Visited a toy maker that sells infrared laser tag blasters. Their customers want something that runs away. They need a palm-sized, six-legged spider that scuttles over the floor as a moving target. When it is hit it must roll onto its back, lie still for a moment, then get back on its feet with no help.

**Volume and cost:** 100,000 a year, in several body colours from one set of tools. They have their own small-parts lines, toolroom and hand assembly, and buy only electrical items and standard hardware. They want to fill those lines, so bought-in mechanisms count against us. Target is 4.50 euros complete, without packing.

**Size and mass:** within 70 mm long, 90 mm wide and 60 mm high with the legs anywhere in their stroke. No more than 30 g.

**Running:** at least 0.1 m/s on indoor floors, hard or short carpet, with household dust. 15 minutes of plain running per charge, at no more than 0.5 W.

**Electrical:** the rest of the range runs at 3.7 V and charges at 5 V through a USB Micro-B plug, and this must too. It must not run while charging. The battery must be replaceable, but only with a tool. EN 62115 applies.

**Blasters:** they send at 38 kHz. Players mostly stand, so shots come from above.

**Handling:** children will hold the legs while it runs and push them round by hand when it is off. Neither may damage the drive. A pinch of 15 N across any opposite pair of legs must not break anything.

---

Running is the easy half of this brief. Rolling over on command and getting up again settles most of the layout, so I start there.

**One motor to run and to fall over**

A second motor with a flipping arm would do it predictably. It also adds a motor, a driver and a gear train, and at 4.50 euros I can't afford them. A bought gearbox would leave the customer's own lines idle. So one motor turns one crank shaft, and the legs do everything.

The middle legs carry tall spikes that reach 46 mm above the floor, while the shell tops out at 37 mm. On its back the spider therefore still has limbs on the floor that can kick. The left rear leg has a 39 mm spike where the other corner legs stop at 33 mm, so the body can't rest level upside down.

A kick needs speed. The motor turns at 52,000 rpm loaded, and 25.6:1 gives 34 crank turns a second. With a 1.5 mm crank throw on an 8 mm lever, a middle foot 20.8 mm out moves at 2π × 34 × 1.5 × 20.8/8 = 830 mm/s, and the spike at about 650 mm/s. As an upper bound, v²/2g is 35 mm and 21 mm. The body's centre must rise about 10 mm. At a third of that speed the bounds fall to 4 mm and 2 mm, so the spider runs throttled at 11 turns a second and saves full speed for tumbling. A tilt switch tells the controller which way up it is.

**Six legs from two cranks**

Giving every leg both lift and swing would take six cranks. Instead only the middle legs do both. Each is pinned in a yoke that swings on upright pegs, and its inner end is a 2.6 mm ball riding in the crank. That gives 16° of swing and 11° of lift each way. At its lowest the foot reaches 3.5 mm below level, which rolls the body and frees the corner feet on that side.

The corner legs only swing, 15° each way. One sliding link per side, moved by a 1.25 mm eccentric on the crank, drives both. The cranks sit 180° apart, so each middle leg works with the opposite side's corner legs.

Torque at the 30 g limit: 0.29 N on one middle foot is 6.1 mN m about its lift axis, 0.76 N at the ball and 1.15 mN m at the crank. A rear foot, 21.4 mm from its hip, dragging the full weight at a friction of 0.9 adds about 1.5 mN m. The motor gives (0.86 − 0.06) A × 0.57 × 25.6 × 0.7, just over 8.1 mN m, stalled, and 2.9 mN m at the 0.35 A the fuse holds.

**Gears a child can push backwards**

The 7 × 16 mm coreless motor lies fore and aft, because the links stand only 10.5 mm apart. The drive must turn a right angle. A worm would do it in one stage, but it locks, and a forced leg would then load its teeth. I use a 9:27 crown gear, then 9:30 and 9:23 spur stages. The last stage is module 0.4 against 0.3 for the others, because it takes the shocks of the kicks. The first three gears are PA6; the output gear, cranks, links and yokes are acetal. The cranks' hubs are the main journals, 4.0 mm in 4.1 mm seats.

**The pinch**

15 N inward on a middle spike acts 25.7 mm above the lift axis, so the ball sees 15 × 25.7/8 = 48 N. With the leg fully raised the lever grows to 28 mm and the ball's load to 54 N. A stub with only 2.2 mm³ at 5.2 mm along it would then see 54 × 2.8/2.2 = 69 MPa, and polycarbonate yields at about 62 MPa. So the stub nearly fills the yoke's window when the leg is fully raised. It is worst off 2.5 mm along, where 54 × 5.5 = 297 N mm on 5.3 mm³ gives 56 MPa. The arm is 5.1 mm deep beside the hip and comes to about the same, and the spike is thick enough to stay below that. ABS would yield. The legs, chassis, cover and belly are smoky PC. A pinch at the middle feet is still slightly too much for it. With the leg at its lowest, the arm beside the knee sees 15 × 27.2 = 408 N mm on 6.4 mm³, or 64 MPa. The top of the shin sees 15 × 24.9 = 373 N mm on about 5.7 mm³, or 65 MPa, so both must still be made deeper there.

The corner arms are slimmer, 2.9 × 2.7 mm at the knee. There 6 N at the foot already gives 6 × 20.5/2.3 = 53 MPa, and the rear foot's offset aft brings it to the limit. It is a shortfall, and a slender insect look doesn't excuse it. The full 15 N would bring the same arm to 15 × 20.5/2.3 = 134 MPa, so it needs well over twice the section modulus. The hip pegs, tillers, shins, spikes and leg openings have to be worked out with it, and the model doesn't have these stronger corner legs yet.

**A body that opens at the crank axis**

Chassis and gear cover part at 20.5 mm, the height of the crank shaft. The crank shaft's bearings are then split seats, and every hip turns on upright pegs between two holes. Gears, motor, yokes and corner legs go in from above, apart from a short slide into place for the motor and the second gear. The chassis mould needs no slides.

At this volume all the plastic pieces are injection moulded, with mostly 1° of draft on the housings and walls near 1.2 mm. Each leg parts along its widest line. The yoke needs one side pin, and the shell one slide for the face and its eyes. Yokes, cranks and links serve both sides when turned round, which saves three tools. The shell is ABS and carries the body colour, so a new colour is only a change of resin. The gear pins, hip pins and crank shaft are formed from steel wire. The shaft's two flats face opposite ways, so the cranks can't go on out of phase.

**Electrics over the gears**

A 45 mAh lithium polymer pouch stands on edge in the head, between bulkheads that leave it 1 mm to swell. It is rated 20 C, or 0.9 A, against 0.86 A at stall. That is at 3.7 V; fresh off the charger it gives 4.2 V, and a stall would take 0.98 A, so the controller throttles full speed to an average of 3.7 V, which is 88% on a full cell. It reads the cell's voltage against its own reference, which takes no extra part. The stall current is still to be measured, because 0.86 A is close to the rating. The board lies above the gears with the receiver's lens looking up through the back. The Micro-B socket and slide switch are at the tail. The controller cuts a held motor after half a second, with a resettable fuse behind it, and keeps the motor off while the lead is in. Motor and cell leads end in keyed plugs, and none crosses a moving joint.

**Putting it together**

Links, crown gear, motor, crank shaft and second gear go into the chassis in that order. Then come yokes, middle legs with their pins, and corner legs. After greasing, with a grease that doesn't craze PC, the cover goes on with four screws. Slider, board, cell, belly and shell follow, for eleven screws in all. Two screws release the shell, and the cell can then be unplugged and pulled off its tape.

**Check against the brief**

- Size: met, at 63 × 78 × 53 mm with the legs at their worst positions.
- Mass: met on estimate. The working figure is 24 g, and a cautious sum of the pieces gives 27 g.
- Speed: to be tested. Two strokes a turn, 9.6 mm each at a front foot, give 0.21 m/s at 11 turns a second, before slip. Short carpet needs its own run, because the corner feet rise only as the body rolls; if they catch, the middle legs need more lift.
- Power: about 0.1 A, or 0.4 W, expected; to be tested.
- Running time: to be tested. 0.167 Wh at 0.5 W is 20 minutes on paper, but tumbling shortens it.
- Rolling over and righting: to be tested first. I expect bouncy floors to hinder rolling over, and slippery, dead ones to hinder righting. The brief allows neither, so this stays open: if the tests bear it out, the spikes, crank throw or gear ratio must change, or a flipping mechanism must come in after all.
- 38 kHz and 3.7 V: met, with a 38 kHz receiver module and a 3.7 V cell. The lens faces up, towards standing players. Low shots from the side are to be tested.
- Micro-B charging: to be tested with wide plugs. At one end of its travel the switch knob stands only 5.4 mm from the socket's middle.
- No running on charge, and EN 62115: to be tested with the firmware, which isn't written yet.
- Cell replaceable only with a tool: met.
- Legs held or pushed: to be tested. The train turns backwards, except at the ends of a swing or lift, where a leg pushed along that same motion can't turn the crank. The tiller, link, ball and crank then take the whole push, and their strength has to be worked out.
- 15 N pinch: missed. The corner legs bear about 6 N; the middle legs bear the 15 N only on paper at their spikes, at 56 of 62 MPa when fully raised, and not quite at their feet, where the arm comes to 64 MPa and the shin to 65. The 56 MPa leaves out notches and weld lines, so moulded legs must be loaded to prove it. Their yokes and cranks are to be tested.
- Dust: to be tested. The leg openings are bare, so hair and carpet fibre can get in. Shields round the legs have to be designed; the model has none yet.
- Colours from one set of tools: met.
- Cost: not costed. The single motor, the shared left and right pieces and the chassis mould without slides serve it, but whether it meets 4.50 euros is unknown until mouldings, bought parts and assembly are added up.

design.py (build123d, millimetres) builds the pieces and their assembly, and ends with product, the parts list, where each made piece names the folder of its shop programs. Its other words: bodies: what moves as one, the first standing still; joins: how the copies of a body hold; joints: a tree, each at 0 in the pose drawn; stops: copies that meet at the end of a range; loops: pins that close a linkage; couples: gears, screws, belts and cables; cables: drawn only; order: each copy with the way it comes from, and how far; show: about six seconds of the product at work; yearly: how many are made in a year; spec: the ratings, loads, sizes and flows of such a product; drives: what moves each axis; balances: it walks, flies, swims or balances. Part 1 of 2:

FILE: design.py
"""A six-legged running target with one motor.

The head points to -y and the bug's left side to +x. Housings and legs are built with z measured from the floor.
"""

import functools
import math

from build123d import *


DRAFT = 1.0  # degrees
SIDES = (1, -1)  # left, right

# Hips
HIP_Z = 20.5  # leg arms, crank shaft, and the split between chassis and gear cover
CORNER_X, CORNER_Y = 12.0, 13.5  # upright axes of the front and rear legs
MIDDLE_X = 13.4  # upright axis of each middle leg
LIFT_OUT = 2.5  # from that axis out to the lift axis
STUB = 8.0  # from the lift axis in to the ball that rides in the crank
THROW = 1.5  # radius of the ball's circle
CAM_THROW = 1.25  # eccentric that drives the side link
TILLER = 4.7  # inboard lever of a corner leg
MIDDLE_SWING = math.degrees(math.asin(THROW / (STUB - LIFT_OUT)))  # 16 each way
MIDDLE_LIFT = math.degrees(math.asin(THROW / STUB))  # 11 each way
CORNER_SWING = math.degrees(math.asin(CAM_THROW / TILLER))  # 15 each way

# Shell. Rows across the body: y, crest z, inner crease x z, outer crease x z, lower edge x z
SHELL_WALL = 1.15
SHELL_FOOT = 12.0  # the carapace is lofted down to here and trimmed to RIM
HEAD = [
    (-33.5, 24.3, 7.0, 23.2, 10.2, 21.7, 12.0, 18.5),
    (-29.0, 28.2, 7.5, 26.7, 11.1, 24.6, 12.8, 21.4),
    (-22.0, 32.4, 8.3, 30.6, 11.9, 28.1, 14.2, 24.2),
    (-16.0, 34.3, 9.0, 32.8, 12.1, 31.1, 15.9, 25.7),
]
THORAX = [
    (-12.6, 34.8, 9.0, 33.6, 11.2, 32.9, 16.6, 26.7),
    (-8.0, 34.7, 9.2, 33.6, 11.2, 32.8, 16.5, 26.5),
    (-3.5, 34.2, 10.0, 32.9, 11.9, 31.8, 16.4, 26.3),
    (2.0, 33.7, 10.3, 32.0, 13.9, 29.0, 16.3, 25.9),
    (5.5, 33.3, 10.3, 31.4, 15.1, 27.1, 16.2, 25.6),
]
ABDOMEN = [
    (5.5, 32.9, 7.2, 31.8, 12.5, 28.9, 15.7, 25.3),
    (11.0, 33.4, 7.3, 31.6, 12.2, 28.8, 15.3, 25.0),
    (17.0, 33.0, 7.2, 30.9, 11.6, 28.5, 14.5, 24.7),
    (22.0, 31.7, 6.8, 29.8, 10.9, 28.2, 13.1, 24.7),
    (25.8, 29.5, 6.0, 28.6, 10.2, 27.6, 11.7, 24.7),
]
LINING = [  # the inside runs smoothly past the thorax's steps
    (-10.5, 34.7, 9.0, 33.5, 11.4, 32.4, 16.3, 26.4),
    (-3.5, 34.2, 9.6, 32.9, 12.0, 31.4, 16.2, 26.2),
    (2.0, 33.5, 8.4, 32.2, 12.8, 29.6, 15.9, 25.7),
]
TAIL_Y = ABDOMEN[-1][0]
CREASE = 0.45  # rounding of the creases
# Lower edge of the shell seen from the side: y, z
RIM = [(-28.3, 13.0), (-27.8, 22.0), (-27.0, 23.3), (-25.2, 24.2), (-15.9, 26.3), (-13.0, 28.4), (-11.0, 27.5), (5.5, 26.2), (15.5, 25.35), (TAIL_Y, 25.35)]
# Lower edge of the face seen from the front: x, z
CHIN = [(1.8, 16.4), (3.0, 14.6), (9.3, 14.6), (13.6, 17.8)]
FACE_Y, FACE_SWEEP, FACE_LEAN = -32.4, 8.0, 1.5  # the two halves of the face meet at FACE_Y and sweep back
CHEEK = [(11.8, -30.7), (13.1, -27.8)]  # bevel beside the face: x, y
EYE_X, EYE_Z = 7.0, 19.9  # along the face
EYE_RING_R, EYE_BASE_R, EYE_TOP_R, EYE_H = 4.5, 4.0, 3.3, 0.8
MASK_DEPTH, BROW_R = 0.3, 5.3
# Raised features of the shell. Rows: y, crest z, then x z of each corner outward
NOSE = [
    (-33.5, 24.8, 3.2, 24.4, 3.9, 22.9),
    (-30.5, 27.5, 3.1, 27.1, 4.6, 25.3),
    (-27.5, 30.3, 2.8, 30.0, 5.5, 27.6),
    (-24.5, 32.9, 2.4, 32.6, 6.1, 29.4),
    (-21.2, 34.9, 1.8, 34.6, 6.2, 30.8),
]
CHEVRON = [
    (-33.5, 25.2, 2.4, 24.9, 2.9, 23.9),
    (-30.5, 27.9, 2.2, 27.6, 2.7, 26.6),
    (-27.5, 30.7, 1.7, 30.5, 2.2, 29.5),
    (-24.5, 33.2, 0.9, 33.1, 1.4, 32.1),
    (-22.5, 34.1, 0.4, 34.0, 0.9, 33.0),
]
PLATE = [
    (-24.0, 31.0, 1.5, 30.8, 5.0, 29.8, 5.3, 29.2),
    (-21.4, 35.1, 1.2, 35.0, 6.6, 32.4, 7.0, 30.9),
    (-11.0, 36.9, 1.0, 36.8, 6.4, 34.7, 6.8, 33.2),
    (-7.5, 34.2, 1.0, 34.1, 5.6, 33.7, 5.9, 33.0),
]
PLATE_CORE = [  # cored against sink marks
    (-24.0, 30.0, 1.0, 29.9, 4.4, 28.6, 4.8, 26.0),
    (-20.8, 33.8, 1.0, 33.7, 5.2, 31.7, 5.6, 26.0),
    (-11.6, 35.5, 1.0, 35.4, 5.2, 33.8, 5.6, 26.0),
    (-8.6, 33.0, 1.0, 32.9, 4.4, 32.2, 4.8, 26.0),
]
GILLS, GILL_Y, GILL_PITCH, GILL_W = 5, -18.8, 1.15, 0.6
SHIELD = [
    (4.4, 32.9, 0.6, 32.8, 1.0, 32.3),
    (8.0, 34.4, 6.6, 32.5, 7.1, 31.3),
    (14.0, 34.3, 6.8, 31.9, 7.3, 30.7),
    (20.0, 33.3, 6.6, 30.9, 7.1, 29.7),
    (24.8, 30.8, 5.8, 29.4, 6.3, 28.4),
]
# Ridges beside the spine: y, x, top z, half width at the foot
RIDGE = [(-11.8, 2.9, 35.8, 1.6), (-7.0, 3.1, 35.7, 1.9), (-2.0, 3.7, 35.2, 2.0), (2.0, 4.7, 34.2, 2.0), (5.2, 5.9, 33.0, 1.7)]
SPINE = [
    (-9.0, 35.2, 1.2, 35.1, 3.2, 33.9),
    (-3.0, 35.1, 1.8, 35.0, 3.9, 33.3),
    (2.0, 34.7, 2.7, 34.5, 4.7, 32.7),
    (6.6, 34.3, 2.7, 34.0, 5.2, 31.9),
]
SPINE_CORE = [  # takes the receiver
    (-8.0, 33.6, 1.0, 33.5, 2.4, 33.0, 2.8, 29.0),
    (-2.8, 33.8, 1.6, 33.7, 3.4, 32.6, 3.7, 29.0),
    (5.4, 33.2, 2.2, 33.0, 3.4, 32.3, 3.7, 29.0),
]
STUD_AT, STUD = (3.1, 4.7), [(0.6, 33.3), (0.5, 34.2), (0.25, 34.45)]  # a pip on each rear corner of the spine: radius, z
# V groove down the forehead: lip y z, half width, floor y z
GROOVE = [((-33.0, 16.8), 0.5, (-32.2, 16.8)), ((-33.6, 26.2), 2.0, (-30.8, 24.5)), ((-29.4, 30.2), 1.5, (-27.8, 28.8)), ((-25.2, 33.6), 0.4, (-24.5, 32.9))]
SHELL_SCREW = (8.4, -3.6)
POCKET_L, POCKET_W, POCKET_Z = 7.6, 3.5, 30.5  # shoulder pockets that take the screw heads
LEDGE_AT, LEDGE_L, LEDGE_W, LEDGE_Z = (6.7, -5.2), 5.4, 2.8, 33.1  # a shallow step inside and ahead of each pocket
EYELET_Y, EYELET_D = 2.0, 4.4  # window over the receiver

# Legs. Rows from the floor up: z, x from the hip, half width along x, half thickness
FRONT_SHIN = [(0.0, 18.1, 0.75, 0.7), (7.0, 16.3, 1.3, 1.05), (14.0, 14.3, 1.9, 1.4), (19.0, 12.5, 2.15, 1.5)]
REAR_SHIN = [(0.0, 18.6, 0.8, 0.7), (7.0, 16.7, 1.35, 1.1), (14.0, 14.5, 2.0, 1.45), FRONT_SHIN[-1]]
CORNER_KNEE = [FRONT_SHIN[-1], (20.9, 11.8, 2.2, 1.5), (22.2, 11.1, 1.65, 1.25)]
SHORT_SPIKE = [CORNER_KNEE[-1], (27.0, 11.3, 1.3, 1.0), (32.7, 11.7, 0.65, 0.6)]
TALL_SPIKE = [CORNER_KNEE[-1], (27.0, 11.5, 1.45, 1.1), (32.0, 12.1, 1.1, 0.9), (36.0, 13.2, 0.8, 0.7), (39.3, 14.3, 0.6, 0.6)]
MIDDLE_SHIN = [(0.0, 23.3, 0.8, 1.2), (9.0, 21.0, 1.5, 1.8), (18.0, 18.3, 2.05, 2.05), (24.5, 16.1, 2.0, 1.9)]
MIDDLE_KNEE = [MIDDLE_SHIN[-1], (26.4, 15.3, 2.5, 1.9), (28.4, 14.8, 2.1, 1.8)]
MIDDLE_SPIKE = [MIDDLE_KNEE[-1], (35.0, 15.8, 1.7, 1.6), (41.0, 17.1, 1.3, 1.35), (46.2, 18.7, 0.65, 0.95)]
FRONT_TOE, REAR_TOE, TALL_LEAN = -6.4, 10.5, 2.9  # how far the feet and the tall rear spike stand fore or aft of the knee
MIDDLE_TOE = 1.0
# Arms: x from the hip, z, half height, half thickness
CORNER_ARM = [(0.0, HIP_Z, 1.6, 1.55), (6.0, HIP_Z, 1.5, 1.5), (11.6, HIP_Z, 1.45, 1.35)]
MIDDLE_ARM = [(LIFT_OUT, HIP_Z, 2.4, 1.65), (8.0, 23.1, 2.6, 1.65), (15.0, 26.8, 2.3, 1.65)]
BARB = ((8.0, 1.5), (10.5, 1.6))  # root: z, half height; tip: z, reach from the shin
KNEE_BOSS_R = 1.0

# Fits
PLAY = 0.2  # on the diameter of a moulded bearing
FINE_PLAY = 0.1  # where play would spoil a mesh or shorten the stroke
END_PLAY = 0.15  # at each end
GRIP = 0.015  # on the plain diameter of a knurled press fit
SHAFT_GRIP = 0.07  # of acetal on the crank shaft, whose flats carry the torque
LEAD_IN, FUNNEL = 0.3, 0.5  # the cover's funnels find six pegs at once
SCREW_D, SCREW_L, SCREW_HEAD_D, SCREW_HEAD_H = 1.7, 5.0, 3.2, 1.4  # thread-forming pan head screw; it bites 3.8 or more
SCREW_PILOT, SCREW_CLEAR, SCREW_BOSS, SCREW_CUP = 1.35, 1.9, 3.6, 5.6

# Leg roots
PEG, SOCKET_D = 2.2, 4.6
PEG_FOOT, CORNER_PEG_TOP, YOKE_PEG_TOP = 13.7, 25.0, 25.7  # the long lower peg holds its leg upright until the cover is on
CORNER_HUB_R, CORNER_HUB_H = 1.9, 2.5
TILLER_R, TILLER_Z, LINK_PEG = 1.6, (20.2, 23.0), 2.2
TILLER_ARM = [(x, sum(TILLER_Z) / 2, 1.35, half) for x, half in ((-TILLER, 1.45), (0.0, 1.55))]
LIFT_HUB_R, LIFT_HUB_W, BALL, BALL_FLAT = 2.5, 3.5, 2.6, 0.2
# The stub is as deep as its bending asks: distance from the lift axis, half height, half thickness
STUB_TAPER = [(0.0, 2.25, 1.7), (2.5, 2.0, 1.7), (4.2, 1.68, 1.65), (6.2, 1.42, 1.38), (7.1, 1.12, 1.12), (STUB, 1.0, 1.0)]
YOKE = (1.3, 2.9, 3.35)  # half sizes of its frame
YOKE_WINDOW = (LIFT_HUB_W / 2 + FINE_PLAY, 2.55)  # half width and height
YOKE_EAR_R = 1.9
HIP_PIN_D, HIP_PIN_L, HIP_PIN_HEAD = 1.5, 2 * YOKE[1], (2.4, 0.5)

# Lower body. Outlines are left halves: x, y
WALL = 1.2
DECK_Z = (13.4, 14.5)
BODY = [(9.7, -28.5), (11.7, -26.7), (14.6, -16.4), (15.7, -7.0), (15.7, 4.0), (14.3, 16.4), (12.5, 22.6), (10.8, 25.7)]
FLANGE = [(9.8, -28.6), (12.0, -26.8), (14.9, -16.4), (16.0, -7.0), (16.0, 4.0), (14.6, 16.5), (12.8, 22.8), (11.0, 25.9)]
PRONG = [(9.4, -27.0), (9.2, -29.2), (8.5, -31.2), (7.0, -33.1), (7.2, -33.6), (7.9, -33.8), (9.7, -32.0), (10.9, -29.4), (11.5, -26.0)]
PRONG_Z = (12.7, 14.0)
SILL_Z, SILL_ROUND, OPENING_Y = 16.4, 1.5, 16.2  # the flanks are open above the sill, over this half length
PILLAR_X, PILLAR_Y, PILLAR_D = 12.3, 6.9, 4.9
PILLARS = [(side * PILLAR_X, end * PILLAR_Y) for side in SIDES for end in SIDES]
SPIGOT_D, SPIGOT_TOP = 3.4, HIP_Z + 0.8  # on each pillar, round its screw
HIPS = [(side * x, y, half) for side in SIDES for x, y, half in ((CORNER_X, -CORNER_Y, CORNER_HUB_H), (MIDDLE_X, 0, YOKE[2]), (CORNER_X, CORNER_Y, CORNER_HUB_H))]
COVER_Z, COVER_FRONT = (24.0, 25.25), -17.0  # the cover's plate
YOKE_BOSS_TOP = YOKE_PEG_TOP + 0.3
COVER_GAP = 0.1  # to the shell's edge
# Belly: z, outline
BELLY = [
    (12.6, [(8.0, -23.5), (12.4, -14.0), (13.6, -4.0), (13.6, 4.0), (12.8, 16.5), (9.5, 25.0)]),
    (10.6, [(4.6, -16.0), (7.8, -10.0), (9.8, -3.0), (10.6, 4.0), (10.4, 16.0), (7.5, 23.8)]),
    (8.9, [(2.2, -10.5), (3.8, -6.5), (5.2, -1.5), (6.2, 4.5), (6.4, 14.5), (4.5, 21.0)]),
]
BELLY_ROUND = 3.0
BELLY_SCREWS = [(side * x, y) for x, y in ((5.3, -11.6), (7.3, 17.5)) for side in SIDES]
BELLY_BOSS_TOP = 17.4  # under the links' ends, even when they rock in their play
BELLY_CUP_Z = 9.2  # the front pair's cups stand out of the belly
BELLY_PEGS, BELLY_PEG_D = [(side * 7.4, 7.0) for side in SIDES], 1.6
LUG = [(11.0, -11.0, 3.2, 1.3), (6.4, -11.5, 2.2, 1.25), (5.0, -11.7, 1.8, 1.05), (4.5, -11.7, 1.1, 0.6)]  # under the front of the thorax: z, y, half length, half thickness

# Gear train
MODULE, OUTPUT_MODULE = 0.3, 0.4  # the last stage takes the shocks of the kicks
PRESSURE, SHIFT, BACKLASH = 20.0, 0.3, 0.05
PINION_TEETH, CROWN_TEETH, SECOND_TEETH, OUTPUT_TEETH = 9, 27, 30, 23
RATIO = CROWN_TEETH * SECOND_TEETH * OUTPUT_TEETH / PINION_TEETH**3  # 25.6
FACE_W, CROWN_PINION_W = 1.5, 1.8
PINION_ADDENDUM = 0.95  # modules; the tips keep a land
PINION_R = MODULE * (PINION_TEETH / 2 + PINION_ADDENDUM + SHIFT)
SECOND_Y = -OUTPUT_MODULE * (PINION_TEETH + OUTPUT_TEETH) / 2
CROWN_DROP = 63.0  # degrees below the second gear
CROWN_Y = SECOND_Y + MODULE * (PINION_TEETH + SECOND_TEETH) / 2 * math.cos(math.radians(CROWN_DROP))
MOTOR_Z = HIP_Z - MODULE * (PINION_TEETH + SECOND_TEETH) / 2 * math.sin(math.radians(CROWN_DROP))
CROWN_R, CROWN_WEB = (3.95, 4.6), 0.9
CROWN_TIP, CROWN_ROOT = 1.17, PINION_R + 0.08  # from the motor's axis
GEARBOX_X, GEARBOX_Y = 3.9, (-8.7, 3.7)
SECOND_X, PINION_W = -GEARBOX_X + END_PLAY, 2.85
CROWN_X = SECOND_X + PINION_W + FACE_W + END_PLAY - CROWN_PINION_W
GATE_WELL_R, GATE_WELL_D, GATE_WELL_DEPTH = 2.4, 1.5, 0.5  # sinks the gate's stub in a wheel's thrust face
PIN_D, PIN_BORE, PIN_CHAMFER, GEAR_PIN_L = 1.0, 1.06, 0.2, 2 * (GEARBOX_X + WALL)  # the cover clamps the pins in seats of their own size
# Crank shaft, cranks and side links
SHAFT_D, SHAFT_FLAT, SHAFT_END = 2.5, 0.75, 6.45  # the flats lie so far from the axis
HUB_D, HUB_X = 4.0, 3.55  # the cranks' hubs are the journals, and reach in to here
HUB_SWELL = 0.05  # a journal grows by so much as it is pressed on, and is moulded that much smaller
OUTPUT_X, OUTPUT_L = -HUB_X, 2.1  # its length over the hub
CRANK_X = GEARBOX_X + WALL + END_PLAY
CAM_R, CAM_W, CRANK_R, CRANK_WEB, CRANK_BOSS_R, CRANK_L = 3.35, 1.2, 3.7, 0.9, 2.15, 3.5
CRANK_FLAT = CAM_R + 0.05  # from the axis; the gate's stub stands on it, inside the web's circle
LINK_W, LINK_Z, LINK_END = 4.4, (18.2, 19.9), CORNER_Y + 2.5  # its ends pass over the belly screws' bosses
LINK_UNDER = [(5.2, DECK_Z[1] + 0.1), (8.3, LINK_Z[0]), (LINK_END, LINK_Z[0])]  # rear halves: y, z
LINK_OVER = [(LINK_END, LINK_Z[1]), (7.3, LINK_Z[1]), (4.2, 16.5)]
HORN_T, HORN = 1.05, [(4.6, 15.2), (8.9, 19.5), (7.9, 21.4), (5.0, 23.2)]
# Motor
MOTOR_D, MOTOR_L, MOTOR_SHAFT_L, MOTOR_Y = 7.0, 16.0, 5.0, 5.0  # coreless motor 7 x 16 with a 1 mm shaft
MOTOR_RPM = 52000  # loaded, at full voltage
PAD, PAD_SQUEEZE = (4.0, 6.0, 2.0), 0.65  # foam that keeps the motor from turning
PAD_Z = MOTOR_Z + MOTOR_D / 2 - PAD_SQUEEZE
MOTOR_PINION_W, PINION_FLOOR, MOTOR_SLIDE = 2.2, 0.6, 2.0
CLAMP_Y, MOTOR_STOP = (7.5, 15.6), (-0.9, 0.55)

# Electrics
BOARD_Z, BOARD_T = 25.8, 0.8
BOARD_TOP = BOARD_Z + BOARD_T
BOARD = [(6.3, -11.9), (6.3, -0.9), (9.3, 1.6), (9.3, 24.4)]
BOARD_ROUND = 0.8
BOARD_POSTS, BOARD_POST_D = [(side * 4.5, -10.0) for side in SIDES], 1.4
BOARD_SCREW = (2.4, 12.0)
LEAD_NOTCH = (-6.8, 17.7, 2.2)  # open to the board's edge, for the motor's leads: its inner end x y, width
RECEIVER, RECEIVER_Z, LENS_R, LENS_TOP = (6.4, 7.4, 2.7), 29.5, 2.0, 35.0
RECEIVER_POST, RECEIVER_POST_D = (0.0, 5.1), 1.8  # rises through the board and bears a finger on the lens
RECEIVER_LEG_Y, RECEIVER_PITCH, RECEIVER_HOLE = -3.6, 2.54, 0.8
USB_AT, USB = (4.6, 21.75), (7.5, 5.0, 2.45)  # USB Micro-B receptacle, mouth 6.9 x 1.85
SWITCH_AT, SWITCH, SWITCH_TRAVEL = (-4.6, 21.9), (6.7, 2.6, 1.4), 1.5  # C&K PCM12
LEVER_W, LEVER_T, LEVER_TIP = 1.3, 0.8, 3.15
SWITCH_PEGS, SWITCH_PEG_HOLE = [(side * 1.5, 0.33) for side in SIDES], 0.9
SLIDER_Z, SLIDER_SILL = (21.8, 25.2), 23.0  # the slider sits astride a sill in the tail
SLIDER_SPLIT = SLIDER_SILL + 0.1  # the underside of its neck
SLIDER_NECK, SLIDER_FLANGE, SLIDER_KNOB = (3.0, 23.7, 26.0), (5.2, 23.3, 24.25), (6.0, 25.8, 26.8)  # width, from y, to y
GRIP_RIBS, GRIP_RIB_PITCH = 3, 1.8
PORTS = [(USB_AT[0], USB[0] + 0.6, USB[2] + 0.2), (SWITCH_AT[0], SLIDER_NECK[0] + SWITCH_TRAVEL + 0.5, BOARD_Z - SLIDER_SILL)]  # openings in the tail: x, width, depth under the board
CELL_SOCKET, MOTOR_SOCKET = (0.0, -8.5), (-3.1, 13.6)
CELL_POLES, MOTOR_POLES = 3, 2
SOCKET_L, SOCKET_H, POLE_PITCH, PLUG_OUT = 4.25, 2.9, 1.0, 2.0  # JST SH, side entry
CELL, CELL_BOARD = (15.0, 5.0, 10.0), 3.0  # the pouch stands on edge, and its protection board adds to its length
CELL_Y, CELL_SWELL, TAPE = -21.6, 1.0, (14.0, 4.0, 0.5)
FOAM_ROUND = 1.0
LEAD_D = 0.6  # 30 AWG


# Shapes that several pieces share


def mirrored(half):
    """A closed outline from its left half."""
    return [*half, *((-x, y) for x, y in reversed(half) if x)]


def outline(points, radius=0.0):
    """A face on the floor through the corners, which may be rounded."""
    clockwise = sum((b[0] - a[0]) * (b[1] + a[1]) for a, b in zip(points, [*points[1:], points[0]])) > 0
    with BuildSketch() as flat:
        Polygon(*(points[::-1] if clockwise else points), align=None)
        if radius:
            fillet(flat.vertices(), radius)
    return flat.face()


def rectangle(x0, x1, y0, y1):
    (x0, x1), (y0, y1) = sorted((x0, x1)), sorted((y0, y1))
    return outline([(x0, y0), (x1, y0), (x1, y1), (x0, y1)])


def grown(face, by):
    """The same outline further out, or further in."""
    return Face(face.outer_wire().offset_2d(by, kind=Kind.INTERSECTION))


def drafted(face, z0, z1, draft=DRAFT):
    """A prism on the face at z0 that narrows toward z1."""
    with BuildPart() as prism:
        extrude(face, abs(z1 - z0), (0, 0, 1), taper=draft)
    return (prism.part if z1 > z0 else prism.part.mirror(Plane.XY)).moved(Pos(0, 0, z0))


def turned(profile, at=(0, 0)):
    """An upright solid of revolution from (radius, z) corners; it is closed along its axis."""
    with BuildPart() as body:
        with BuildSketch(Plane.XZ):
            Polygon((0, profile[0][1]), *profile, (0, profile[-1][1]), align=None)
        revolve(axis=Axis.Z)
    return body.part.moved(Pos(*at))


def post(at, d, z0, z1, draft=DRAFT):
    """A round boss or hole of diameter d at z0 that narrows toward z1."""
    return turned([(d / 2, z0), (d / 2 - abs(z1 - z0) * math.tan(math.radians(draft)), z1)], at)


def across(points, plane=Plane.YZ, reach=50.0, radius=0.0):
    """A profile drawn right through the bug."""
    with BuildPart() as prism:
        extrude(plane * outline(points, radius), reach, both=True)
    return prism.part


def rod(d, start, end):
    start, end = Vector(start), Vector(end)
    return Solid.make_cylinder(d / 2, (end - start).length, Plane(start, z_dir=end - start))


def bore(at, d, mouth, floor, lead_in=LEAD_IN, draft=0.0):
    """An upright hole with a lead-in at its mouth."""
    way, closing = math.copysign(1, floor - mouth), abs(floor - mouth) * math.tan(math.radians(draft))
    return turned([(d / 2 + lead_in, mouth), (d / 2, mouth + way * lead_in), (d / 2 - closing, floor)], at)


def peg(at, d, root, tip):
    """An upright peg with a lead-in at its tip."""
    way = math.copysign(1, tip - root)
    return turned([(d / 2, root), (d / 2, tip - way * LEAD_IN), (d / 2 - LEAD_IN, tip)], at)


def d_hole(mouth, floor):
    """A press seat for the crank shaft, with its flat toward +x and a lead-in."""
    way, flat = math.copysign(1, floor - mouth), SHAFT_FLAT - SHAFT_GRIP / 2
    beyond_flat = across([(flat + LEAD_IN, mouth), (flat, mouth + way * LEAD_IN), (flat, floor), (SHAFT_D, floor), (SHAFT_D, mouth)], Plane.XZ)
    return bore((0, 0), SHAFT_D - SHAFT_GRIP, mouth, floor) - beyond_flat


def lofted(wires, ruled=False):
    with BuildPart() as body:
        loft([Face(w) for w in wires], ruled=ruled)
    return body.part


def row_at(rows, s):
    """The row at s on smooth curves through the given rows, which never overshoot them."""
    rates = [[(v - u) / (b[0] - a[0]) for u, v in zip(a, b)] for a, b in zip(rows, rows[1:])]
    slopes = [rates[0], *([2 * p * q / (p + q) if p * q > 0 else 0 for p, q in zip(a, b)] for a, b in zip(rates, rates[1:])), rates[-1]]
    k = max(0, min(sum(r[0] <= s for r in rows), len(rows) - 1) - 1)
    h = rows[k + 1][0] - rows[k][0]
    t = (s - rows[k][0]) / h
    weights = ((1 + 2 * t) * (1 - t) ** 2, t * t * (3 - 2 * t), t * (1 - t) ** 2 * h, t * t * (t - 1) * h)
    return [sum(w * v for w, v in zip(weights, column)) for column in zip(rows[k], rows[k + 1], slopes[k], slopes[k + 1])]


def even(rows, count, start=None, end=None):
    """Rows at even steps."""
    start, end = start or rows[0][0], end or rows[-1][0]
    return [row_at(rows, start + (end - start) * k / (count - 1)) for k in range(count)]


# Shell


def carapace_section(row, foot=SHELL_FOOT):
    """A vault between two rounded creases on each side, with flanks that run down to the foot."""
    y, crest, *corners = row
    left = [Vector(x, y, z) for x, z in zip(corners[::2], corners[1::2])]
    left.append(Vector(left[-1].X + (left[-1].Z - foot) * math.tan(math.radians(1.5 * DRAFT)), y, foot))
    right = [Vector(-p.X, y, p.Z) for p in left]
    apex = Vector(0, y, 2 * crest - left[0].Z)
    chain, edges = [*right[::-1], apex, *left], []
    here = chain[0]
    for before, corner, after in zip(chain, chain[1:], chain[2:]):
        if corner is apex:
            continue
        start, end = (corner + (p - corner).normalized() * CREASE for p in (before, after))
        edges += [Edge.make_bezier(here, apex, start) if before is apex else Edge.make_line(here, start), Edge.make_bezier(start, corner, end)]
        here = end
    return Wire([*edges, Edge.make_line(here, chain[-1]), Edge.make_line(chain[-1], chain[0])])


def inside(rows, y):
    """The row of the shell's inner face at y."""
    row, ahead, behind = (row_at(rows, y + d) for d in (0, -1, 1))
    drop = SHELL_WALL * math.hypot(1, (behind[1] - ahead[1]) / 2)
    _, crest, ax, az, bx, bz, cx, cz = row
    return (y, crest - drop, ax - 0.3 * SHELL_WALL, az - drop, bx - 0.7 * SHELL_WALL, bz - 0.85 * drop, cx - SHELL_WALL, cz - 0.4 * drop)


def roof_section(row):
    y, crest, *corners = row
    return Wire.make_polygon([(x, y, z) for x, z in mirrored([(0, crest), *zip(corners[::2], corners[1::2])])])


def face_plane(side, depth=0.0):
    """One half of the face, seen from outside, with its origin on the centre line at eye height."""
    sweep, lean = math.radians(FACE_SWEEP), math.radians(FACE_LEAN)
    normal = Vector(side * math.sin(sweep), -math.cos(sweep), math.tan(lean))
    return Plane((0, FACE_Y, EYE_Z), (math.cos(sweep), side * math.sin(sweep), 0), normal).offset(-depth)


def before_face(depth=0.0):
    """All that lies in front of the face and of the bevels beside it."""
    planes = [face_plane(side, depth) for side in SIDES]
    (x0, y0), (x1, y1) = CHEEK
    for side in SIDES:
        normal = Vector(side * (y1 - y0), x0 - x1, 0).normalized() + Vector(0, 0, math.tan(math.radians(FACE_LEAN)))
        planes.append(Plane((side * x0, y0, EYE_Z), (side * (x1 - x0), y1 - y0, 0), normal).offset(-depth))
    return [p * Pos(-20, -25) * Solid.make_box(40, 50, 20) for p in planes]


def below_rim():
    """All that lies under the shell's edge along the flanks."""
    return across([(RIM[0][0], 0), *RIM[:-1], (60, RIM[-1][1]), (60, 0)])


def below_chin():
    return across(mirrored([*CHIN, (40, CHIN[-1][1]), (40, 0)]), Plane.XZ, 60)


def pocket_outline(side, more=0.0):
    with BuildSketch() as slot:
        with Locations((side * SHELL_SCREW[0], SHELL_SCREW[1] - 0.6)):
            SlotOverall(POCKET_L + 2 * more, POCKET_W + 2 * more, rotation=90)
    return slot.face()


def ledge_outline(side, more=0.0):
    with BuildSketch() as slot:
        with Locations((side * LEDGE_AT[0], LEDGE_AT[1])):
            SlotOverall(LEDGE_L + 2 * more, LEDGE_W + 2 * more, rotation=90)
    return slot.face()


@functools.cache
def shell_room():
    """The hollow under the shell."""
    rows = [*HEAD, *LINING, *ABDOMEN]
    with BuildPart() as room:
        add(lofted([carapace_section(inside(rows, r[0]), SHELL_FOOT - 1) for r in even(rows, 24, FACE_Y + 1, TAIL_Y - 0.5)]))
        add(lofted([roof_section(r) for r in PLATE_CORE], True))
        add(lofted([roof_section(r) for r in SPINE_CORE], True))
        add(before_face(SHELL_WALL + MASK_DEPTH), mode=Mode.SUBTRACT)
        add(across([(-40, 0), (FACE_Y + 2.2, 0), (FACE_Y + 2.7, 23.6), (FACE_Y + 5.8, 28.0), (FACE_Y + 9.5, 32.0), (-40, 32.0)]), mode=Mode.SUBTRACT)  # backing of the V groove
        add(across([(TAIL_Y - 0.7, 0), (40, 0), (40, 40), (TAIL_Y - 1.4, 40)]), mode=Mode.SUBTRACT)  # tail wall
        add([drafted(pocket_outline(side, 1.0), 36, POCKET_Z - 1.0) for side in SIDES], mode=Mode.SUBTRACT)
        add([drafted(ledge_outline(side, 1.0), 36, LEDGE_Z - SHELL_WALL) for side in SIDES], mode=Mode.SUBTRACT)
    return room.part


def eye(side):
    """The ring groove and the boss of one eye."""
    at = face_plane(side, MASK_DEPTH) * Pos(side * EYE_X, 0)
    ring = turned([(EYE_RING_R - 0.25, -0.25), (EYE_RING_R + 0.2, 0.2)])
    boss = turned([(EYE_BASE_R + 0.1, -0.4), (EYE_TOP_R + 0.2, EYE_H - 0.15), (EYE_TOP_R - 0.1, EYE_H)])
    return at * ring, at * boss


def mask(side):
    """The shallow field round one eye, under the brow."""
    brow = [(EYE_X + BROW_R * math.cos(a), BROW_R * math.sin(a)) for a in (math.radians(5), math.radians(50), math.radians(90))]
    with BuildSketch() as field:
        with BuildLine():
            ThreePointArc(*brow)
            Polyline(brow[2], (3.0, BROW_R - 0.3), (1.8, 3.0), (1.8, -1.8), (4.4, -6.5), (brow[0][0], -6.5), brow[0])
        make_face()
    half = drafted(field.face(), 0.2, -MASK_DEPTH, 25)
    return face_plane(side) * (half if side > 0 else half.mirror(Plane.YZ))


def gill(side, y):
    """One of the fine ribs across the head plate."""
    front, back = PLATE[1:3]
    _, _, x0, z0, x1, z1, *_ = (a + (b - a) * (y - front[0]) / (back[0] - front[0]) for a, b in zip(front, back))
    ends = [(x0 + (x1 - x0) * t, z0 + (z1 - z0) * t) for t in (0.03, 0.8)]
    section = [(-GILL_W / 2 - 0.1, -0.3), (-GILL_W / 4, 0.22), (GILL_W / 4, 0.27), (GILL_W / 2 + 0.1, -0.2)]
    return lofted([Wire.make_polygon([(side * x, y + dy, z + dz) for dy, dz in section]) for x, z in ends], True)


def ridge(side):
    return lofted([Wire.make_polygon([(side * (x + dx), y, z + dz) for dx, dz in ((-w, -1.5), (-0.5, 0), (0.4, -0.1), (w + 0.6, -1.7))]) for y, x, z, w in RIDGE])


@functools.cache
def shell_skin():
    """The shell's outside, before it is hollowed and trimmed."""
    with BuildPart() as skin:
        add(lofted([carapace_section(r) for r in even(HEAD, 6)]))
        add(lofted([carapace_section(r) for r in (HEAD[-1], THORAX[0])], True))
        add(lofted([carapace_section(r) for r in even(THORAX, 7)]))
        add(lofted([carapace_section(r) for r in even(ABDOMEN, 7)]))
        add(lofted([roof_section(r) for r in NOSE]))
        add(lofted([roof_section(r) for r in CHEVRON]))
        add(lofted([roof_section(r) for r in PLATE], True))
        add(lofted([roof_section(r) for r in SHIELD[:2]], True))
        add(lofted([roof_section(r) for r in SHIELD[1:]]))
        add(lofted([roof_section(r) for r in SPINE], True))
        for side in SIDES:
            add(ridge(side))
            add(turned(STUD, (side * STUD_AT[0], STUD_AT[1])))
            add([gill(side, GILL_Y + k * GILL_PITCH) for k in range(GILLS)])
        add(before_face(), mode=Mode.SUBTRACT)
        add(across([(TAIL_Y + 0.3, 0), (40, 0), (40, 40), (TAIL_Y - 0.3, 40)]), mode=Mode.SUBTRACT)
        add(lofted([Wire.make_polygon([(-w, *lip), (w, *lip), (0.15, *floor), (-0.15, *floor)]) for lip, w, floor in GROOVE], True), mode=Mode.SUBTRACT)
        for side in SIDES:
            ring, boss = eye(side)
            add(mask(side), mode=Mode.SUBTRACT)
            add(ring, mode=Mode.SUBTRACT)
            add(boss)
            add(drafted(pocket_outline(side, 0.3), 37, POCKET_Z, 3), mode=Mode.SUBTRACT)
            add(drafted(ledge_outline(side, 0.3), 37, LEDGE_Z, 8), mode=Mode.SUBTRACT)
    return skin.part


def shell_holes():
    """The receiver's window and the two screw holes."""
    screws = [post((side * SHELL_SCREW[0], SHELL_SCREW[1]), SCREW_CLEAR + 0.1, POCKET_Z + 1, POCKET_Z - 2) for side in SIDES]
    return [post((0, EYELET_Y), EYELET_D + 0.3, 36, 30, 2), *screws]


def shell_ports():
    """Notches in the tail wall, over the charge socket and the switch lever."""
    return [drafted(rectangle(x - w / 2, x + w / 2, TAIL_Y - 2, 60), COVER_Z[1] - 1, BOARD_Z + 0.15, 3) for x, w, _ in PORTS]


@functools.cache
def make_shell():
    with BuildPart() as shell:
        add(shell_skin())
        add(below_rim(), mode=Mode.SUBTRACT)
        add(below_chin(), mode=Mode.SUBTRACT)
        add(shell_room(), mode=Mode.SUBTRACT)
        add(shell_holes(), mode=Mode.SUBTRACT)
        add(shell_ports(), mode=Mode.SUBTRACT)
    return shell.part


# Legs


def blade_corners(a, b):
    """A faceted section, a wide and b thick to each side, with draft from its widest line."""
    half = [(a, 0), (a - 0.05 * b, 0.45 * b), (0.4 * a, b)]
    half += [(-u, v) for u, v in half[::-1]]
    return half + [(u, -v) for u, v in half[-2:0:-1]]


def blade(rows, y0=0.0, y1=0.0, ruled=False):
    """An upright part of a leg; its middle runs from y0 at the first row to y1 at the last."""
    z0, z1 = rows[0][0], rows[-1][0]
    return lofted([Wire.make_polygon([(x + u, y0 + (y1 - y0) * (z - z0) / (z1 - z0) + v, z) for u, v in blade_corners(a, b)]) for z, x, a, b in rows], ruled)


def arm(rows):
    return lofted([Wire.make_polygon([(x, v, z + u) for u, v in blade_corners(a, b)]) for x, z, a, b in rows])


def knee_bosses(knee):
    z, x, _, b = knee[1]
    return Plane.XZ * turned([(KNEE_BOSS_R - 0.4, -b - 0.25), (KNEE_BOSS_R + 0.2, -b + 0.5), (KNEE_BOSS_R + 0.2, b - 0.5), (KNEE_BOSS_R - 0.4, b + 0.25)], (x, z))


def barb(shin, toe):
    (root_z, root_h), (tip_z, reach) = BARB
    root, tip = row_at(shin, root_z), row_at(shin, tip_z)
    ends = [(root[1] - 0.3, root_z, root_h, 0.7), (tip[1] - tip[2] - reach, tip_z, 0.35, 0.45)]
    return lofted([Wire.make_polygon([(x, toe * (1 - (z + u) / shin[-1][0]) + v, z + u) for u, v in blade_corners(a, b)]) for x, z, a, b in ends], True)


def pivot():
    """A corner leg's hub, with a peg above and below."""
    with BuildPart() as hub:
        add(post((0, 0), 2 * CORNER_HUB_R, HIP_Z - CORNER_HUB_H, HIP_Z + CORNER_HUB_H, 0))
        add([peg((0, 0), PEG, HIP_Z, tip) for tip in (PEG_FOOT, CORNER_PEG_TOP)])
    return hub.part


def corner_leg(shin, toe, spike, lean):
    with BuildPart() as leg:
        add(blade(shin, toe, 0))
        add(blade(CORNER_KNEE))
        add(blade(spike, 0, lean))
        add(barb(shin, toe))
        add(knee_bosses(CORNER_KNEE))
        add(arm(CORNER_ARM))
        add(pivot())
        add(arm(TILLER_ARM))
        add(post((-TILLER, 0), 2 * TILLER_R, *TILLER_Z, 0))
        add(peg((-TILLER, 0), LINK_PEG, TILLER_Z[0], LINK_Z[0] + 0.05))
    return leg.part


def other_hand(leg):
    with BuildPart() as right:
        mirror(leg, Plane.YZ)
    return right.part


@functools.cache
def make_left_front_leg():
    return corner_leg(FRONT_SHIN, FRONT_TOE, SHORT_SPIKE, 0)


def make_right_front_leg():
    return other_hand(make_left_front_leg())


def make_left_rear_leg():
    """Its tall spike keeps the bug from resting level on its back."""
    return corner_leg(REAR_SHIN, REAR_TOE, TALL_SPIKE, TALL_LEAN)


def make_right_rear_leg():
    return other_hand(corner_leg(REAR_SHIN, REAR_TOE, SHORT_SPIKE, 0))


def stub():
    """The middle leg's inner lever, with the ball that rides in the crank. The gate is on the ball's flat."""
    inward = Plane((LIFT_OUT, 0, HIP_Z), (0, 0, 1), (-1, 0, 0))
    with BuildPart() as lever:
        for s, a, b in STUB_TAPER:
            with BuildSketch(inward.offset(s)):
                Ellipse(a, b)
        loft(ruled=True)
        with Locations(inward.offset(STUB)):
            Sphere(BALL / 2)
        split(bisect_by=inward.offset(STUB + BALL / 2 - BALL_FLAT), keep=Keep.BOTTOM)
    return lever.part


@functools.cache
def make_left_middle_leg():
    """A pinch of 15 N on the two spikes brings arm and stub to about 56 MPa with the leg fully raised."""
    half, pin = LIFT_HUB_W / 2, (LIFT_OUT, HIP_Z)
    with BuildPart() as leg:
        add(blade(MIDDLE_SHIN, MIDDLE_TOE, 0))
        add(blade(MIDDLE_KNEE))
        add(blade(MIDDLE_SPIKE))
        add(knee_bosses(MIDDLE_KNEE))
        add(arm(MIDDLE_ARM))
        add(Plane.XZ * turned([(LIFT_HUB_R - 0.1, -half), (LIFT_HUB_R, 0), (LIFT_HUB_R - 0.1, half)], pin))
        add(stub())
        add([Plane.XZ * bore(pin, HIP_PIN_D + FINE_PLAY, end * half, 0) for end in SIDES], mode=Mode.SUBTRACT)
    return leg.part


def make_right_middle_leg():
    return other_hand(make_left_middle_leg())


# Hip yoke, crank and side link


def make_hip_yoke():
    """Swings on its two pegs, and carries the middle leg's lift pin between its ears."""
    depth, width, height = YOKE
    outward = Plane((0, 0, HIP_Z), (0, 1, 0), (1, 0, 0))
    reach = LIFT_OUT + YOKE_EAR_R
    with BuildPart() as yoke:
        with BuildSketch(Plane.XZ.shift_origin((0, 0, HIP_Z))):
            Polygon((-depth, -height), (depth, -height), (LIFT_OUT + 1.15, -1.45), (LIFT_OUT + 1.15, 1.45), (depth, height), (-depth, height), align=None)
            with Locations((LIFT_OUT, 0)):
                Circle(YOKE_EAR_R)
        extrude(amount=width + 1, both=True)
        frame = rectangle(-width, width, -height - 1, height + 1)
        add(outward * (drafted(frame, 0, reach + 1, DRAFT / 2) + drafted(frame, 0, -depth, DRAFT / 2)), mode=Mode.INTERSECT)
        add([peg((0, 0), PEG, HIP_Z, tip) for tip in (PEG_FOOT, YOKE_PEG_TOP)])
        add(yoke_window(), mode=Mode.SUBTRACT)
        add(hip_pin_hole(), mode=Mode.SUBTRACT)
    return yoke.part


def hip_pin_hole():
    """Through both ears, with a lead-in on the +y side."""
    return Plane.XZ * bore((LIFT_OUT, HIP_Z), HIP_PIN_D - GRIP, -YOKE[1], YOKE[1] + 0.5)


def yoke_window():
    w, h = (half + 0.05 for half in YOKE_WINDOW)
    return Plane((0, 0, HIP_Z), (0, 1, 0), (1, 0, 0)) * drafted(rectangle(-w, w, -h, h), LIFT_OUT + YOKE_EAR_R + 0.5, -YOKE[0], DRAFT / 2)


def crank_seat():
    """Its flat faces the ball's socket, into which it opens."""
    return Rot(0, 0, 90) * d_hole(HUB_X - CRANK_X, CAM_W + 0.1)


def make_crank():
    """A hub that runs in the gearbox wall, an eccentric for the side link and, opposite to it, a socket for the middle leg's ball."""
    with BuildPart() as crank:
        add(post((0, 0), HUB_D - HUB_SWELL, 0, HUB_X - CRANK_X, 0))
        add(post((0, -CAM_THROW), 2 * CAM_R, CAM_W, 0, DRAFT / 2))
        add(post((0, 0), 2 * CRANK_R, CAM_W, CAM_W + CRANK_WEB))
        add(drafted(rectangle(CRANK_FLAT, 2 * CRANK_R, -CRANK_R, CRANK_R), CRANK_L, CAM_W), mode=Mode.SUBTRACT)
        add(post((0, THROW), 2 * CRANK_BOSS_R, CAM_W + CRANK_WEB, CRANK_L))
        add(bore((0, THROW), BALL + FINE_PLAY, CRANK_L, CAM_W), mode=Mode.SUBTRACT)
        add(crank_seat(), mode=Mode.SUBTRACT)
    return crank.part


def make_side_link():
    """Slides fore and aft on the deck. The eccentric drops in between its horns, which also keep the gear pins in; its eyes swing the corner legs."""
    bottom, top, half = LINK_UNDER[0][1], HORN[-1][1], CAM_R + PLAY / 2
    lowest, highest = HIP_Z - CAM_THROW - FINE_PLAY, HIP_Z + CAM_THROW + FINE_PLAY
    plan = [(x, end * LINK_END) for x, end in ((CRANK_X, -1), (CRANK_X + LINK_W, -1), (CRANK_X + LINK_W, 1), (CRANK_X, 1))]
    with BuildPart() as link:
        add(drafted(outline(plan, 1.2), bottom, top, DRAFT / 2) & across(mirrored([*LINK_UNDER, *LINK_OVER])))
        add(drafted(rectangle(CRANK_X, CRANK_X + HORN_T + 0.1, -LINK_END, LINK_END), bottom, top, DRAFT / 2) & across(mirrored(HORN)))
        with BuildSketch(Plane.YZ):
            with Locations((0, lowest)):
                Circle(half)
            add(outline(mirrored([(half, lowest), (half, highest), (half + FUNNEL, top)])))
        extrude(amount=CRANK_X + CAM_W + END_PLAY, mode=Mode.SUBTRACT)
        shift = TILLER * (1 - math.cos(math.radians(CORNER_SWING)))  # of a peg, across the link
        for z, more, depth, taper in ((LINK_Z[1], 0, LINK_Z[1] - LINK_Z[0], 0), (LINK_Z[1], 2 * LEAD_IN, LEAD_IN, 45)):
            with BuildSketch(Plane.XY.offset(z)):
                with Locations(*((CORNER_X - TILLER + shift / 2, end * CORNER_Y) for end in SIDES)):
                    SlotCenterToCenter(shift + PLAY, LINK_PEG + PLAY + more)
            extrude(amount=-depth, taper=taper, mode=Mode.SUBTRACT)
    return link.part


# Gears


def half_tooth(teeth, shift, r, module=MODULE):
    """Half the angle that an involute tooth spans at radius r, in radians."""
    involute = lambda a: math.tan(a) - a
    pitch, alpha = module * teeth / 2, math.radians(PRESSURE)
    thickness = module * (math.pi / 2 + 2 * shift * math.tan(alpha)) - BACKLASH / 2
    return thickness / (2 * pitch) + involute(alpha) - involute(math.acos(min(1, pitch * math.cos(alpha) / r)))


@functools.cache
def gear_outline(teeth, module):
    """A spur gear with a tooth on +x. Pinions are shifted out and wheels in by as much."""
    shift, addendum = (SHIFT, PINION_ADDENDUM) if teeth == PINION_TEETH else (-SHIFT, 1)
    tip = module * (teeth / 2 + addendum + shift)
    root = module * (teeth / 2 - 1.25 + shift)
    base = module * teeth / 2 * math.cos(math.radians(PRESSURE))
    with BuildSketch() as gear:
        with BuildLine():
            for k in range(teeth):
                at = lambda r, s, n=k: Vector(r, 0).rotate(Axis.Z, 360 * n / teeth + s * math.degrees(half_tooth(teeth, shift, r, module)))
                flank = (base, (base + tip) / 2, tip)
                Line(at(root, -1), at(base, -1))
                ThreePointArc(*(at(r, -1) for r in flank))
                Line(at(tip, -1), at(tip, 1))
                ThreePointArc(*(at(r, 1) for r in flank[::-1]))
                Polyline(at(base, 1), at(root, 1), at(root, -1, k + 1))
        make_face()
    return gear.face()


def spur(teeth, z0, z1, module=MODULE, tooth=0.0):
    """Its first tooth stands so many degrees from +x."""
    with BuildPart() as gear:
        extrude(Location((0, 0, z0), (0, 0, tooth)) * gear_outline(teeth, module), z1 - z0, dir=(0, 0, 1))
    return gear.part


def crown_tooth():
    """A face gear tooth: at each radius a rack that rolls on the motor's pinion."""
    sections = []
    for r in CROWN_R:
        roll = r * PINION_TEETH / CROWN_TEETH
        slope = math.tan(math.acos(MODULE * PINION_TEETH / 2 * math.cos(math.radians(PRESSURE)) / roll))
        half = math.pi * r / CROWN_TEETH - roll * half_tooth(PINION_TEETH, SHIFT, roll) - BACKLASH
        at = lambda x, s: (r, s * max(half + (x - roll) * slope, 0.07), x - CROWN_X)
        sections.append(Wire.make_polygon([at(CROWN_TIP, -1), at(CROWN_TIP, 1), at(CROWN_ROOT, 1), at(CROWN_ROOT, -1)]))
    return lofted(sections, True)


def make_pinion():
    """Pressed on until the motor's shaft meets the floor of its bore."""
    with BuildPart() as pinion:
        add(spur(PINION_TEETH, 0, MOTOR_PINION_W))
        add(post((0, 0), 2 * PINION_R + 0.1, MOTOR_PINION_W, MOTOR_PINION_W + 1.0))  # collar, against splitting
        add(bore((0, 0), PIN_D - GRIP, MOTOR_PINION_W + 1.0, PINION_FLOOR), mode=Mode.SUBTRACT)
    return pinion.part


def make_crown_gear():
    web = CROWN_ROOT - CROWN_X
    with BuildPart() as gear:
        add(spur(PINION_TEETH, 0, CROWN_PINION_W))
        add(post((0, 0), 2 * PINION_R + 0.14, web, CROWN_PINION_W))  # its shoulder keeps the second gear off the crown
        add(post((0, 0), 2 * CROWN_R[1] + 0.15, web, web + CROWN_WEB))
        add(post((0, 0), 4.2, web + CROWN_WEB, -SECOND_X - CROWN_X))
        tooth = crown_tooth()
        with PolarLocations(0, CROWN_TEETH, CROWN_DROP + 180 / CROWN_TEETH):
            add(tooth)
        add(bore((0, 0), PIN_BORE, -SECOND_X - CROWN_X, 0), mode=Mode.SUBTRACT)
    return gear.part


def gate_well(face, way):
    """Opens in the face at that height, and goes in the given way."""
    return post((GATE_WELL_R, 0), GATE_WELL_D, face, face + way * GATE_WELL_DEPTH, 10)

def make_second_gear():
    with BuildPart() as gear:
        add(spur(PINION_TEETH, 0, PINION_W, OUTPUT_MODULE))
        add(spur(SECOND_TEETH, PINION_W, PINION_W + FACE_W, tooth=180 - CROWN_DROP))
        add(bore((0, 0), PIN_BORE, PINION_W + FACE_W, 0), mode=Mode.SUBTRACT)
        add(gate_well(PINION_W + FACE_W, -1), mode=Mode.SUBTRACT)
    return gear.part


def make_output_gear():
    """Pressed on, hub first, as far as the shoulder at the end of the shaft's long flat."""
    with BuildPart() as gear:
        add(spur(OUTPUT_TEETH, 0, FACE_W, OUTPUT_MODULE))
        add(post((0, 0), HUB_D, FACE_W, OUTPUT_L))
        add(d_hole(OUTPUT_L, 0), mode=Mode.SUBTRACT)
        add(gate_well(0, 1), mode=Mode.SUBTRACT)
    return gear.part


def make_crank_shaft():
    """Its two flats face opposite ways, so the cranks go on only 180 degrees apart. The left crank stops at the end of its flat, and the right one on the output gear; the legs' balls keep them on."""
    with BuildPart() as shaft:
        Cylinder(SHAFT_D / 2, 2 * SHAFT_END)
        chamfer(shaft.edges().filter_by(GeomType.CIRCLE), LEAD_IN)
        for side, shoulder in zip(SIDES, (HUB_X, OUTPUT_X + OUTPUT_L)):
            with BuildSketch(Plane.XY.offset(shoulder)):
                add(rectangle(side * SHAFT_FLAT, side * SHAFT_D, -SHAFT_D, SHAFT_D))
            extrude(amount=side * SHAFT_END, mode=Mode.SUBTRACT)
    return shaft.part


# Chassis, gear cover and belly


def shaft_seats():
    """The split bearings of the cranks' hubs and of the second gear's pin."""
    return [rod(d, (-CRANK_X, y, HIP_Z), (CRANK_X, y, HIP_Z)) for y, d in ((0, HUB_D + FINE_PLAY), (SECOND_Y, PIN_D))]


def crown_slot(play=0.0):
    """The tapered way down to the crown gear's pin; a finger of the cover fills it."""
    return mirrored([(PIN_D / 2 + gap - play, z) for gap, z in ((0, MOTOR_Z), (0.01, MOTOR_Z + 0.2), (0.25, MOTOR_Z + 0.5), (0.45, HIP_Z + 0.1))])


def motor_bed(play):
    """The can lies on its floor."""
    z = MOTOR_Z + play / 2
    return rod(MOTOR_D + play, (0, MOTOR_Y - 0.05, z), (0, MOTOR_Y + MOTOR_L + 0.05, z))


@functools.cache
def make_chassis():
    bottom, top = DECK_Z
    body = outline(mirrored(BODY), 1.5)
    bed_end = MOTOR_Y + MOTOR_L
    with BuildPart() as chassis:
        # Wall, open along the flanks for the legs
        add(drafted(body, top, HIP_Z))
        add(drafted(grown(body, -WALL - 0.1), HIP_Z, top), mode=Mode.SUBTRACT)
        add(across(mirrored([(OPENING_Y, SILL_Z), (OPENING_Y + 0.4, 2 * HIP_Z - SILL_Z)]), radius=SILL_ROUND), mode=Mode.SUBTRACT)
        # Deck and prongs
        add(drafted(outline(mirrored(FLANGE), 1.5), bottom, top))
        add([drafted(outline([(side * x, y) for x, y in PRONG]), bottom, z) for side in SIDES for z in PRONG_Z])
        # Motor bed, with a stop in front; the motor slides in from behind
        bed = MOTOR_D / 2 + WALL
        add(drafted(rectangle(-bed, bed, GEARBOX_Y[1], bed_end), top, MOTOR_Z))
        add(drafted(rectangle(-4.4, 4.4, GEARBOX_Y[1], bed_end), bottom, MOTOR_Z - bed, 5) & across(mirrored([(2.0, MOTOR_Z - bed), (5.3, bottom)]), Plane.XZ))
        add(motor_bed(PLAY / 2), mode=Mode.SUBTRACT)
        add(drafted(rectangle(-3.4, 3.4, bed_end - 0.02, bed_end + MOTOR_SLIDE + 0.1), top, bottom), mode=Mode.SUBTRACT)
        add(drafted(rectangle(-2.6, 2.6, GEARBOX_Y[1] - 1, MOTOR_Y + 1), MOTOR_Z + 1, MOTOR_Z - 1.85, 10), mode=Mode.SUBTRACT)
        # Gearbox walls with their seats, and the opening under the gears
        half = GEARBOX_X + WALL + 0.06
        add([drafted(rectangle(side * (GEARBOX_X - 0.06), side * half, GEARBOX_Y[0], GEARBOX_Y[1] + 0.6), top, HIP_Z, DRAFT / 2) for side in SIDES])
        add(shaft_seats(), mode=Mode.SUBTRACT)
        ramp = [(SECOND_Y - 0.24, HIP_Z - 0.44), (SECOND_Y, HIP_Z + 0.1), (SECOND_Y - 1.3, HIP_Z + 0.1)]  # the second gear slides down it into mesh
        add(across(ramp, reach=CRANK_X), mode=Mode.SUBTRACT)
        add(across([(CROWN_Y + y, z) for y, z in crown_slot()], reach=CRANK_X), mode=Mode.SUBTRACT)
        add(rod(PIN_D, (-CRANK_X, CROWN_Y, MOTOR_Z), (CRANK_X, CROWN_Y, MOTOR_Z)), mode=Mode.SUBTRACT)
        add(drafted(rectangle(-GEARBOX_X + 0.06, GEARBOX_X - 0.06, *GEARBOX_Y), top, bottom), mode=Mode.SUBTRACT)
        # Leg sockets
        for x, y, hub in HIPS:
            add(post((x, y), SOCKET_D + 0.1, top, HIP_Z - hub - END_PLAY))
            add(bore((x, y), PEG + PLAY, HIP_Z - hub - END_PLAY, bottom, draft=DRAFT / 2), mode=Mode.SUBTRACT)
        # Pillars under the cover, which also guide the links
        add([post(at, PILLAR_D, top, HIP_Z) for at in PILLARS])
        add([peg(at, SPIGOT_D, HIP_Z, SPIGOT_TOP) for at in PILLARS])
        add([bore(at, SCREW_PILOT, SPIGOT_TOP, top, draft=DRAFT / 2) for at in PILLARS], mode=Mode.SUBTRACT)
        # Fastenings of the belly
        add([post(at, SCREW_BOSS + 0.1, top, BELLY_BOSS_TOP) for at in BELLY_SCREWS])
        add([bore(at, SCREW_PILOT, bottom, bottom + SCREW_L) for at in BELLY_SCREWS], mode=Mode.SUBTRACT)
        add([bore(at, BELLY_PEG_D + PLAY, bottom, top) for at in BELLY_PEGS], mode=Mode.SUBTRACT)
        # Two bulkheads make the cell's pocket, and keep links and tillers away from the pouch
        for end in SIDES:
            face = CELL_Y + end * (CELL[1] + CELL_SWELL) / 2
            add(drafted(rectangle(-30, 30, face, face + end * WALL), top, HIP_Z, DRAFT / 2) & drafted(grown(body, -WALL / 2), top, HIP_Z))
    return chassis.part


def cover_outline():
    return grown(outline(mirrored(BODY), 1.5), -0.1)


def cover_opening():
    """The leg openings in the cover's flanks."""
    return drafted(rectangle(-60, 60, -OPENING_Y - 0.2, OPENING_Y + 0.2), HIP_Z, COVER_Z[0], 3)


def above_cover():
    """The top of the cover's wall follows the shell's edge."""
    edge = [(y + COVER_GAP, z - COVER_GAP) for y, z in RIM[1:-1]]
    front = drafted(rectangle(-9.9, 9.9, -40, BODY[0][1] + 3), 40, edge[0][1])
    return across([(-60, edge[0][1]), *edge, (60, COVER_Z[1]), (60, 60), (-60, 60)]) + front


def cover_ports():
    return [drafted(rectangle(x - w / 2, x + w / 2, TAIL_Y - 3, 60), COVER_Z[1], BOARD_Z - depth, 3) for x, w, depth in PORTS]


def cover_cups():
    """The wells in the cover's pillars."""
    return [post(at, SCREW_HEAD_D + 0.3, COVER_Z[1], SPIGOT_TOP + WALL) for at in PILLARS]
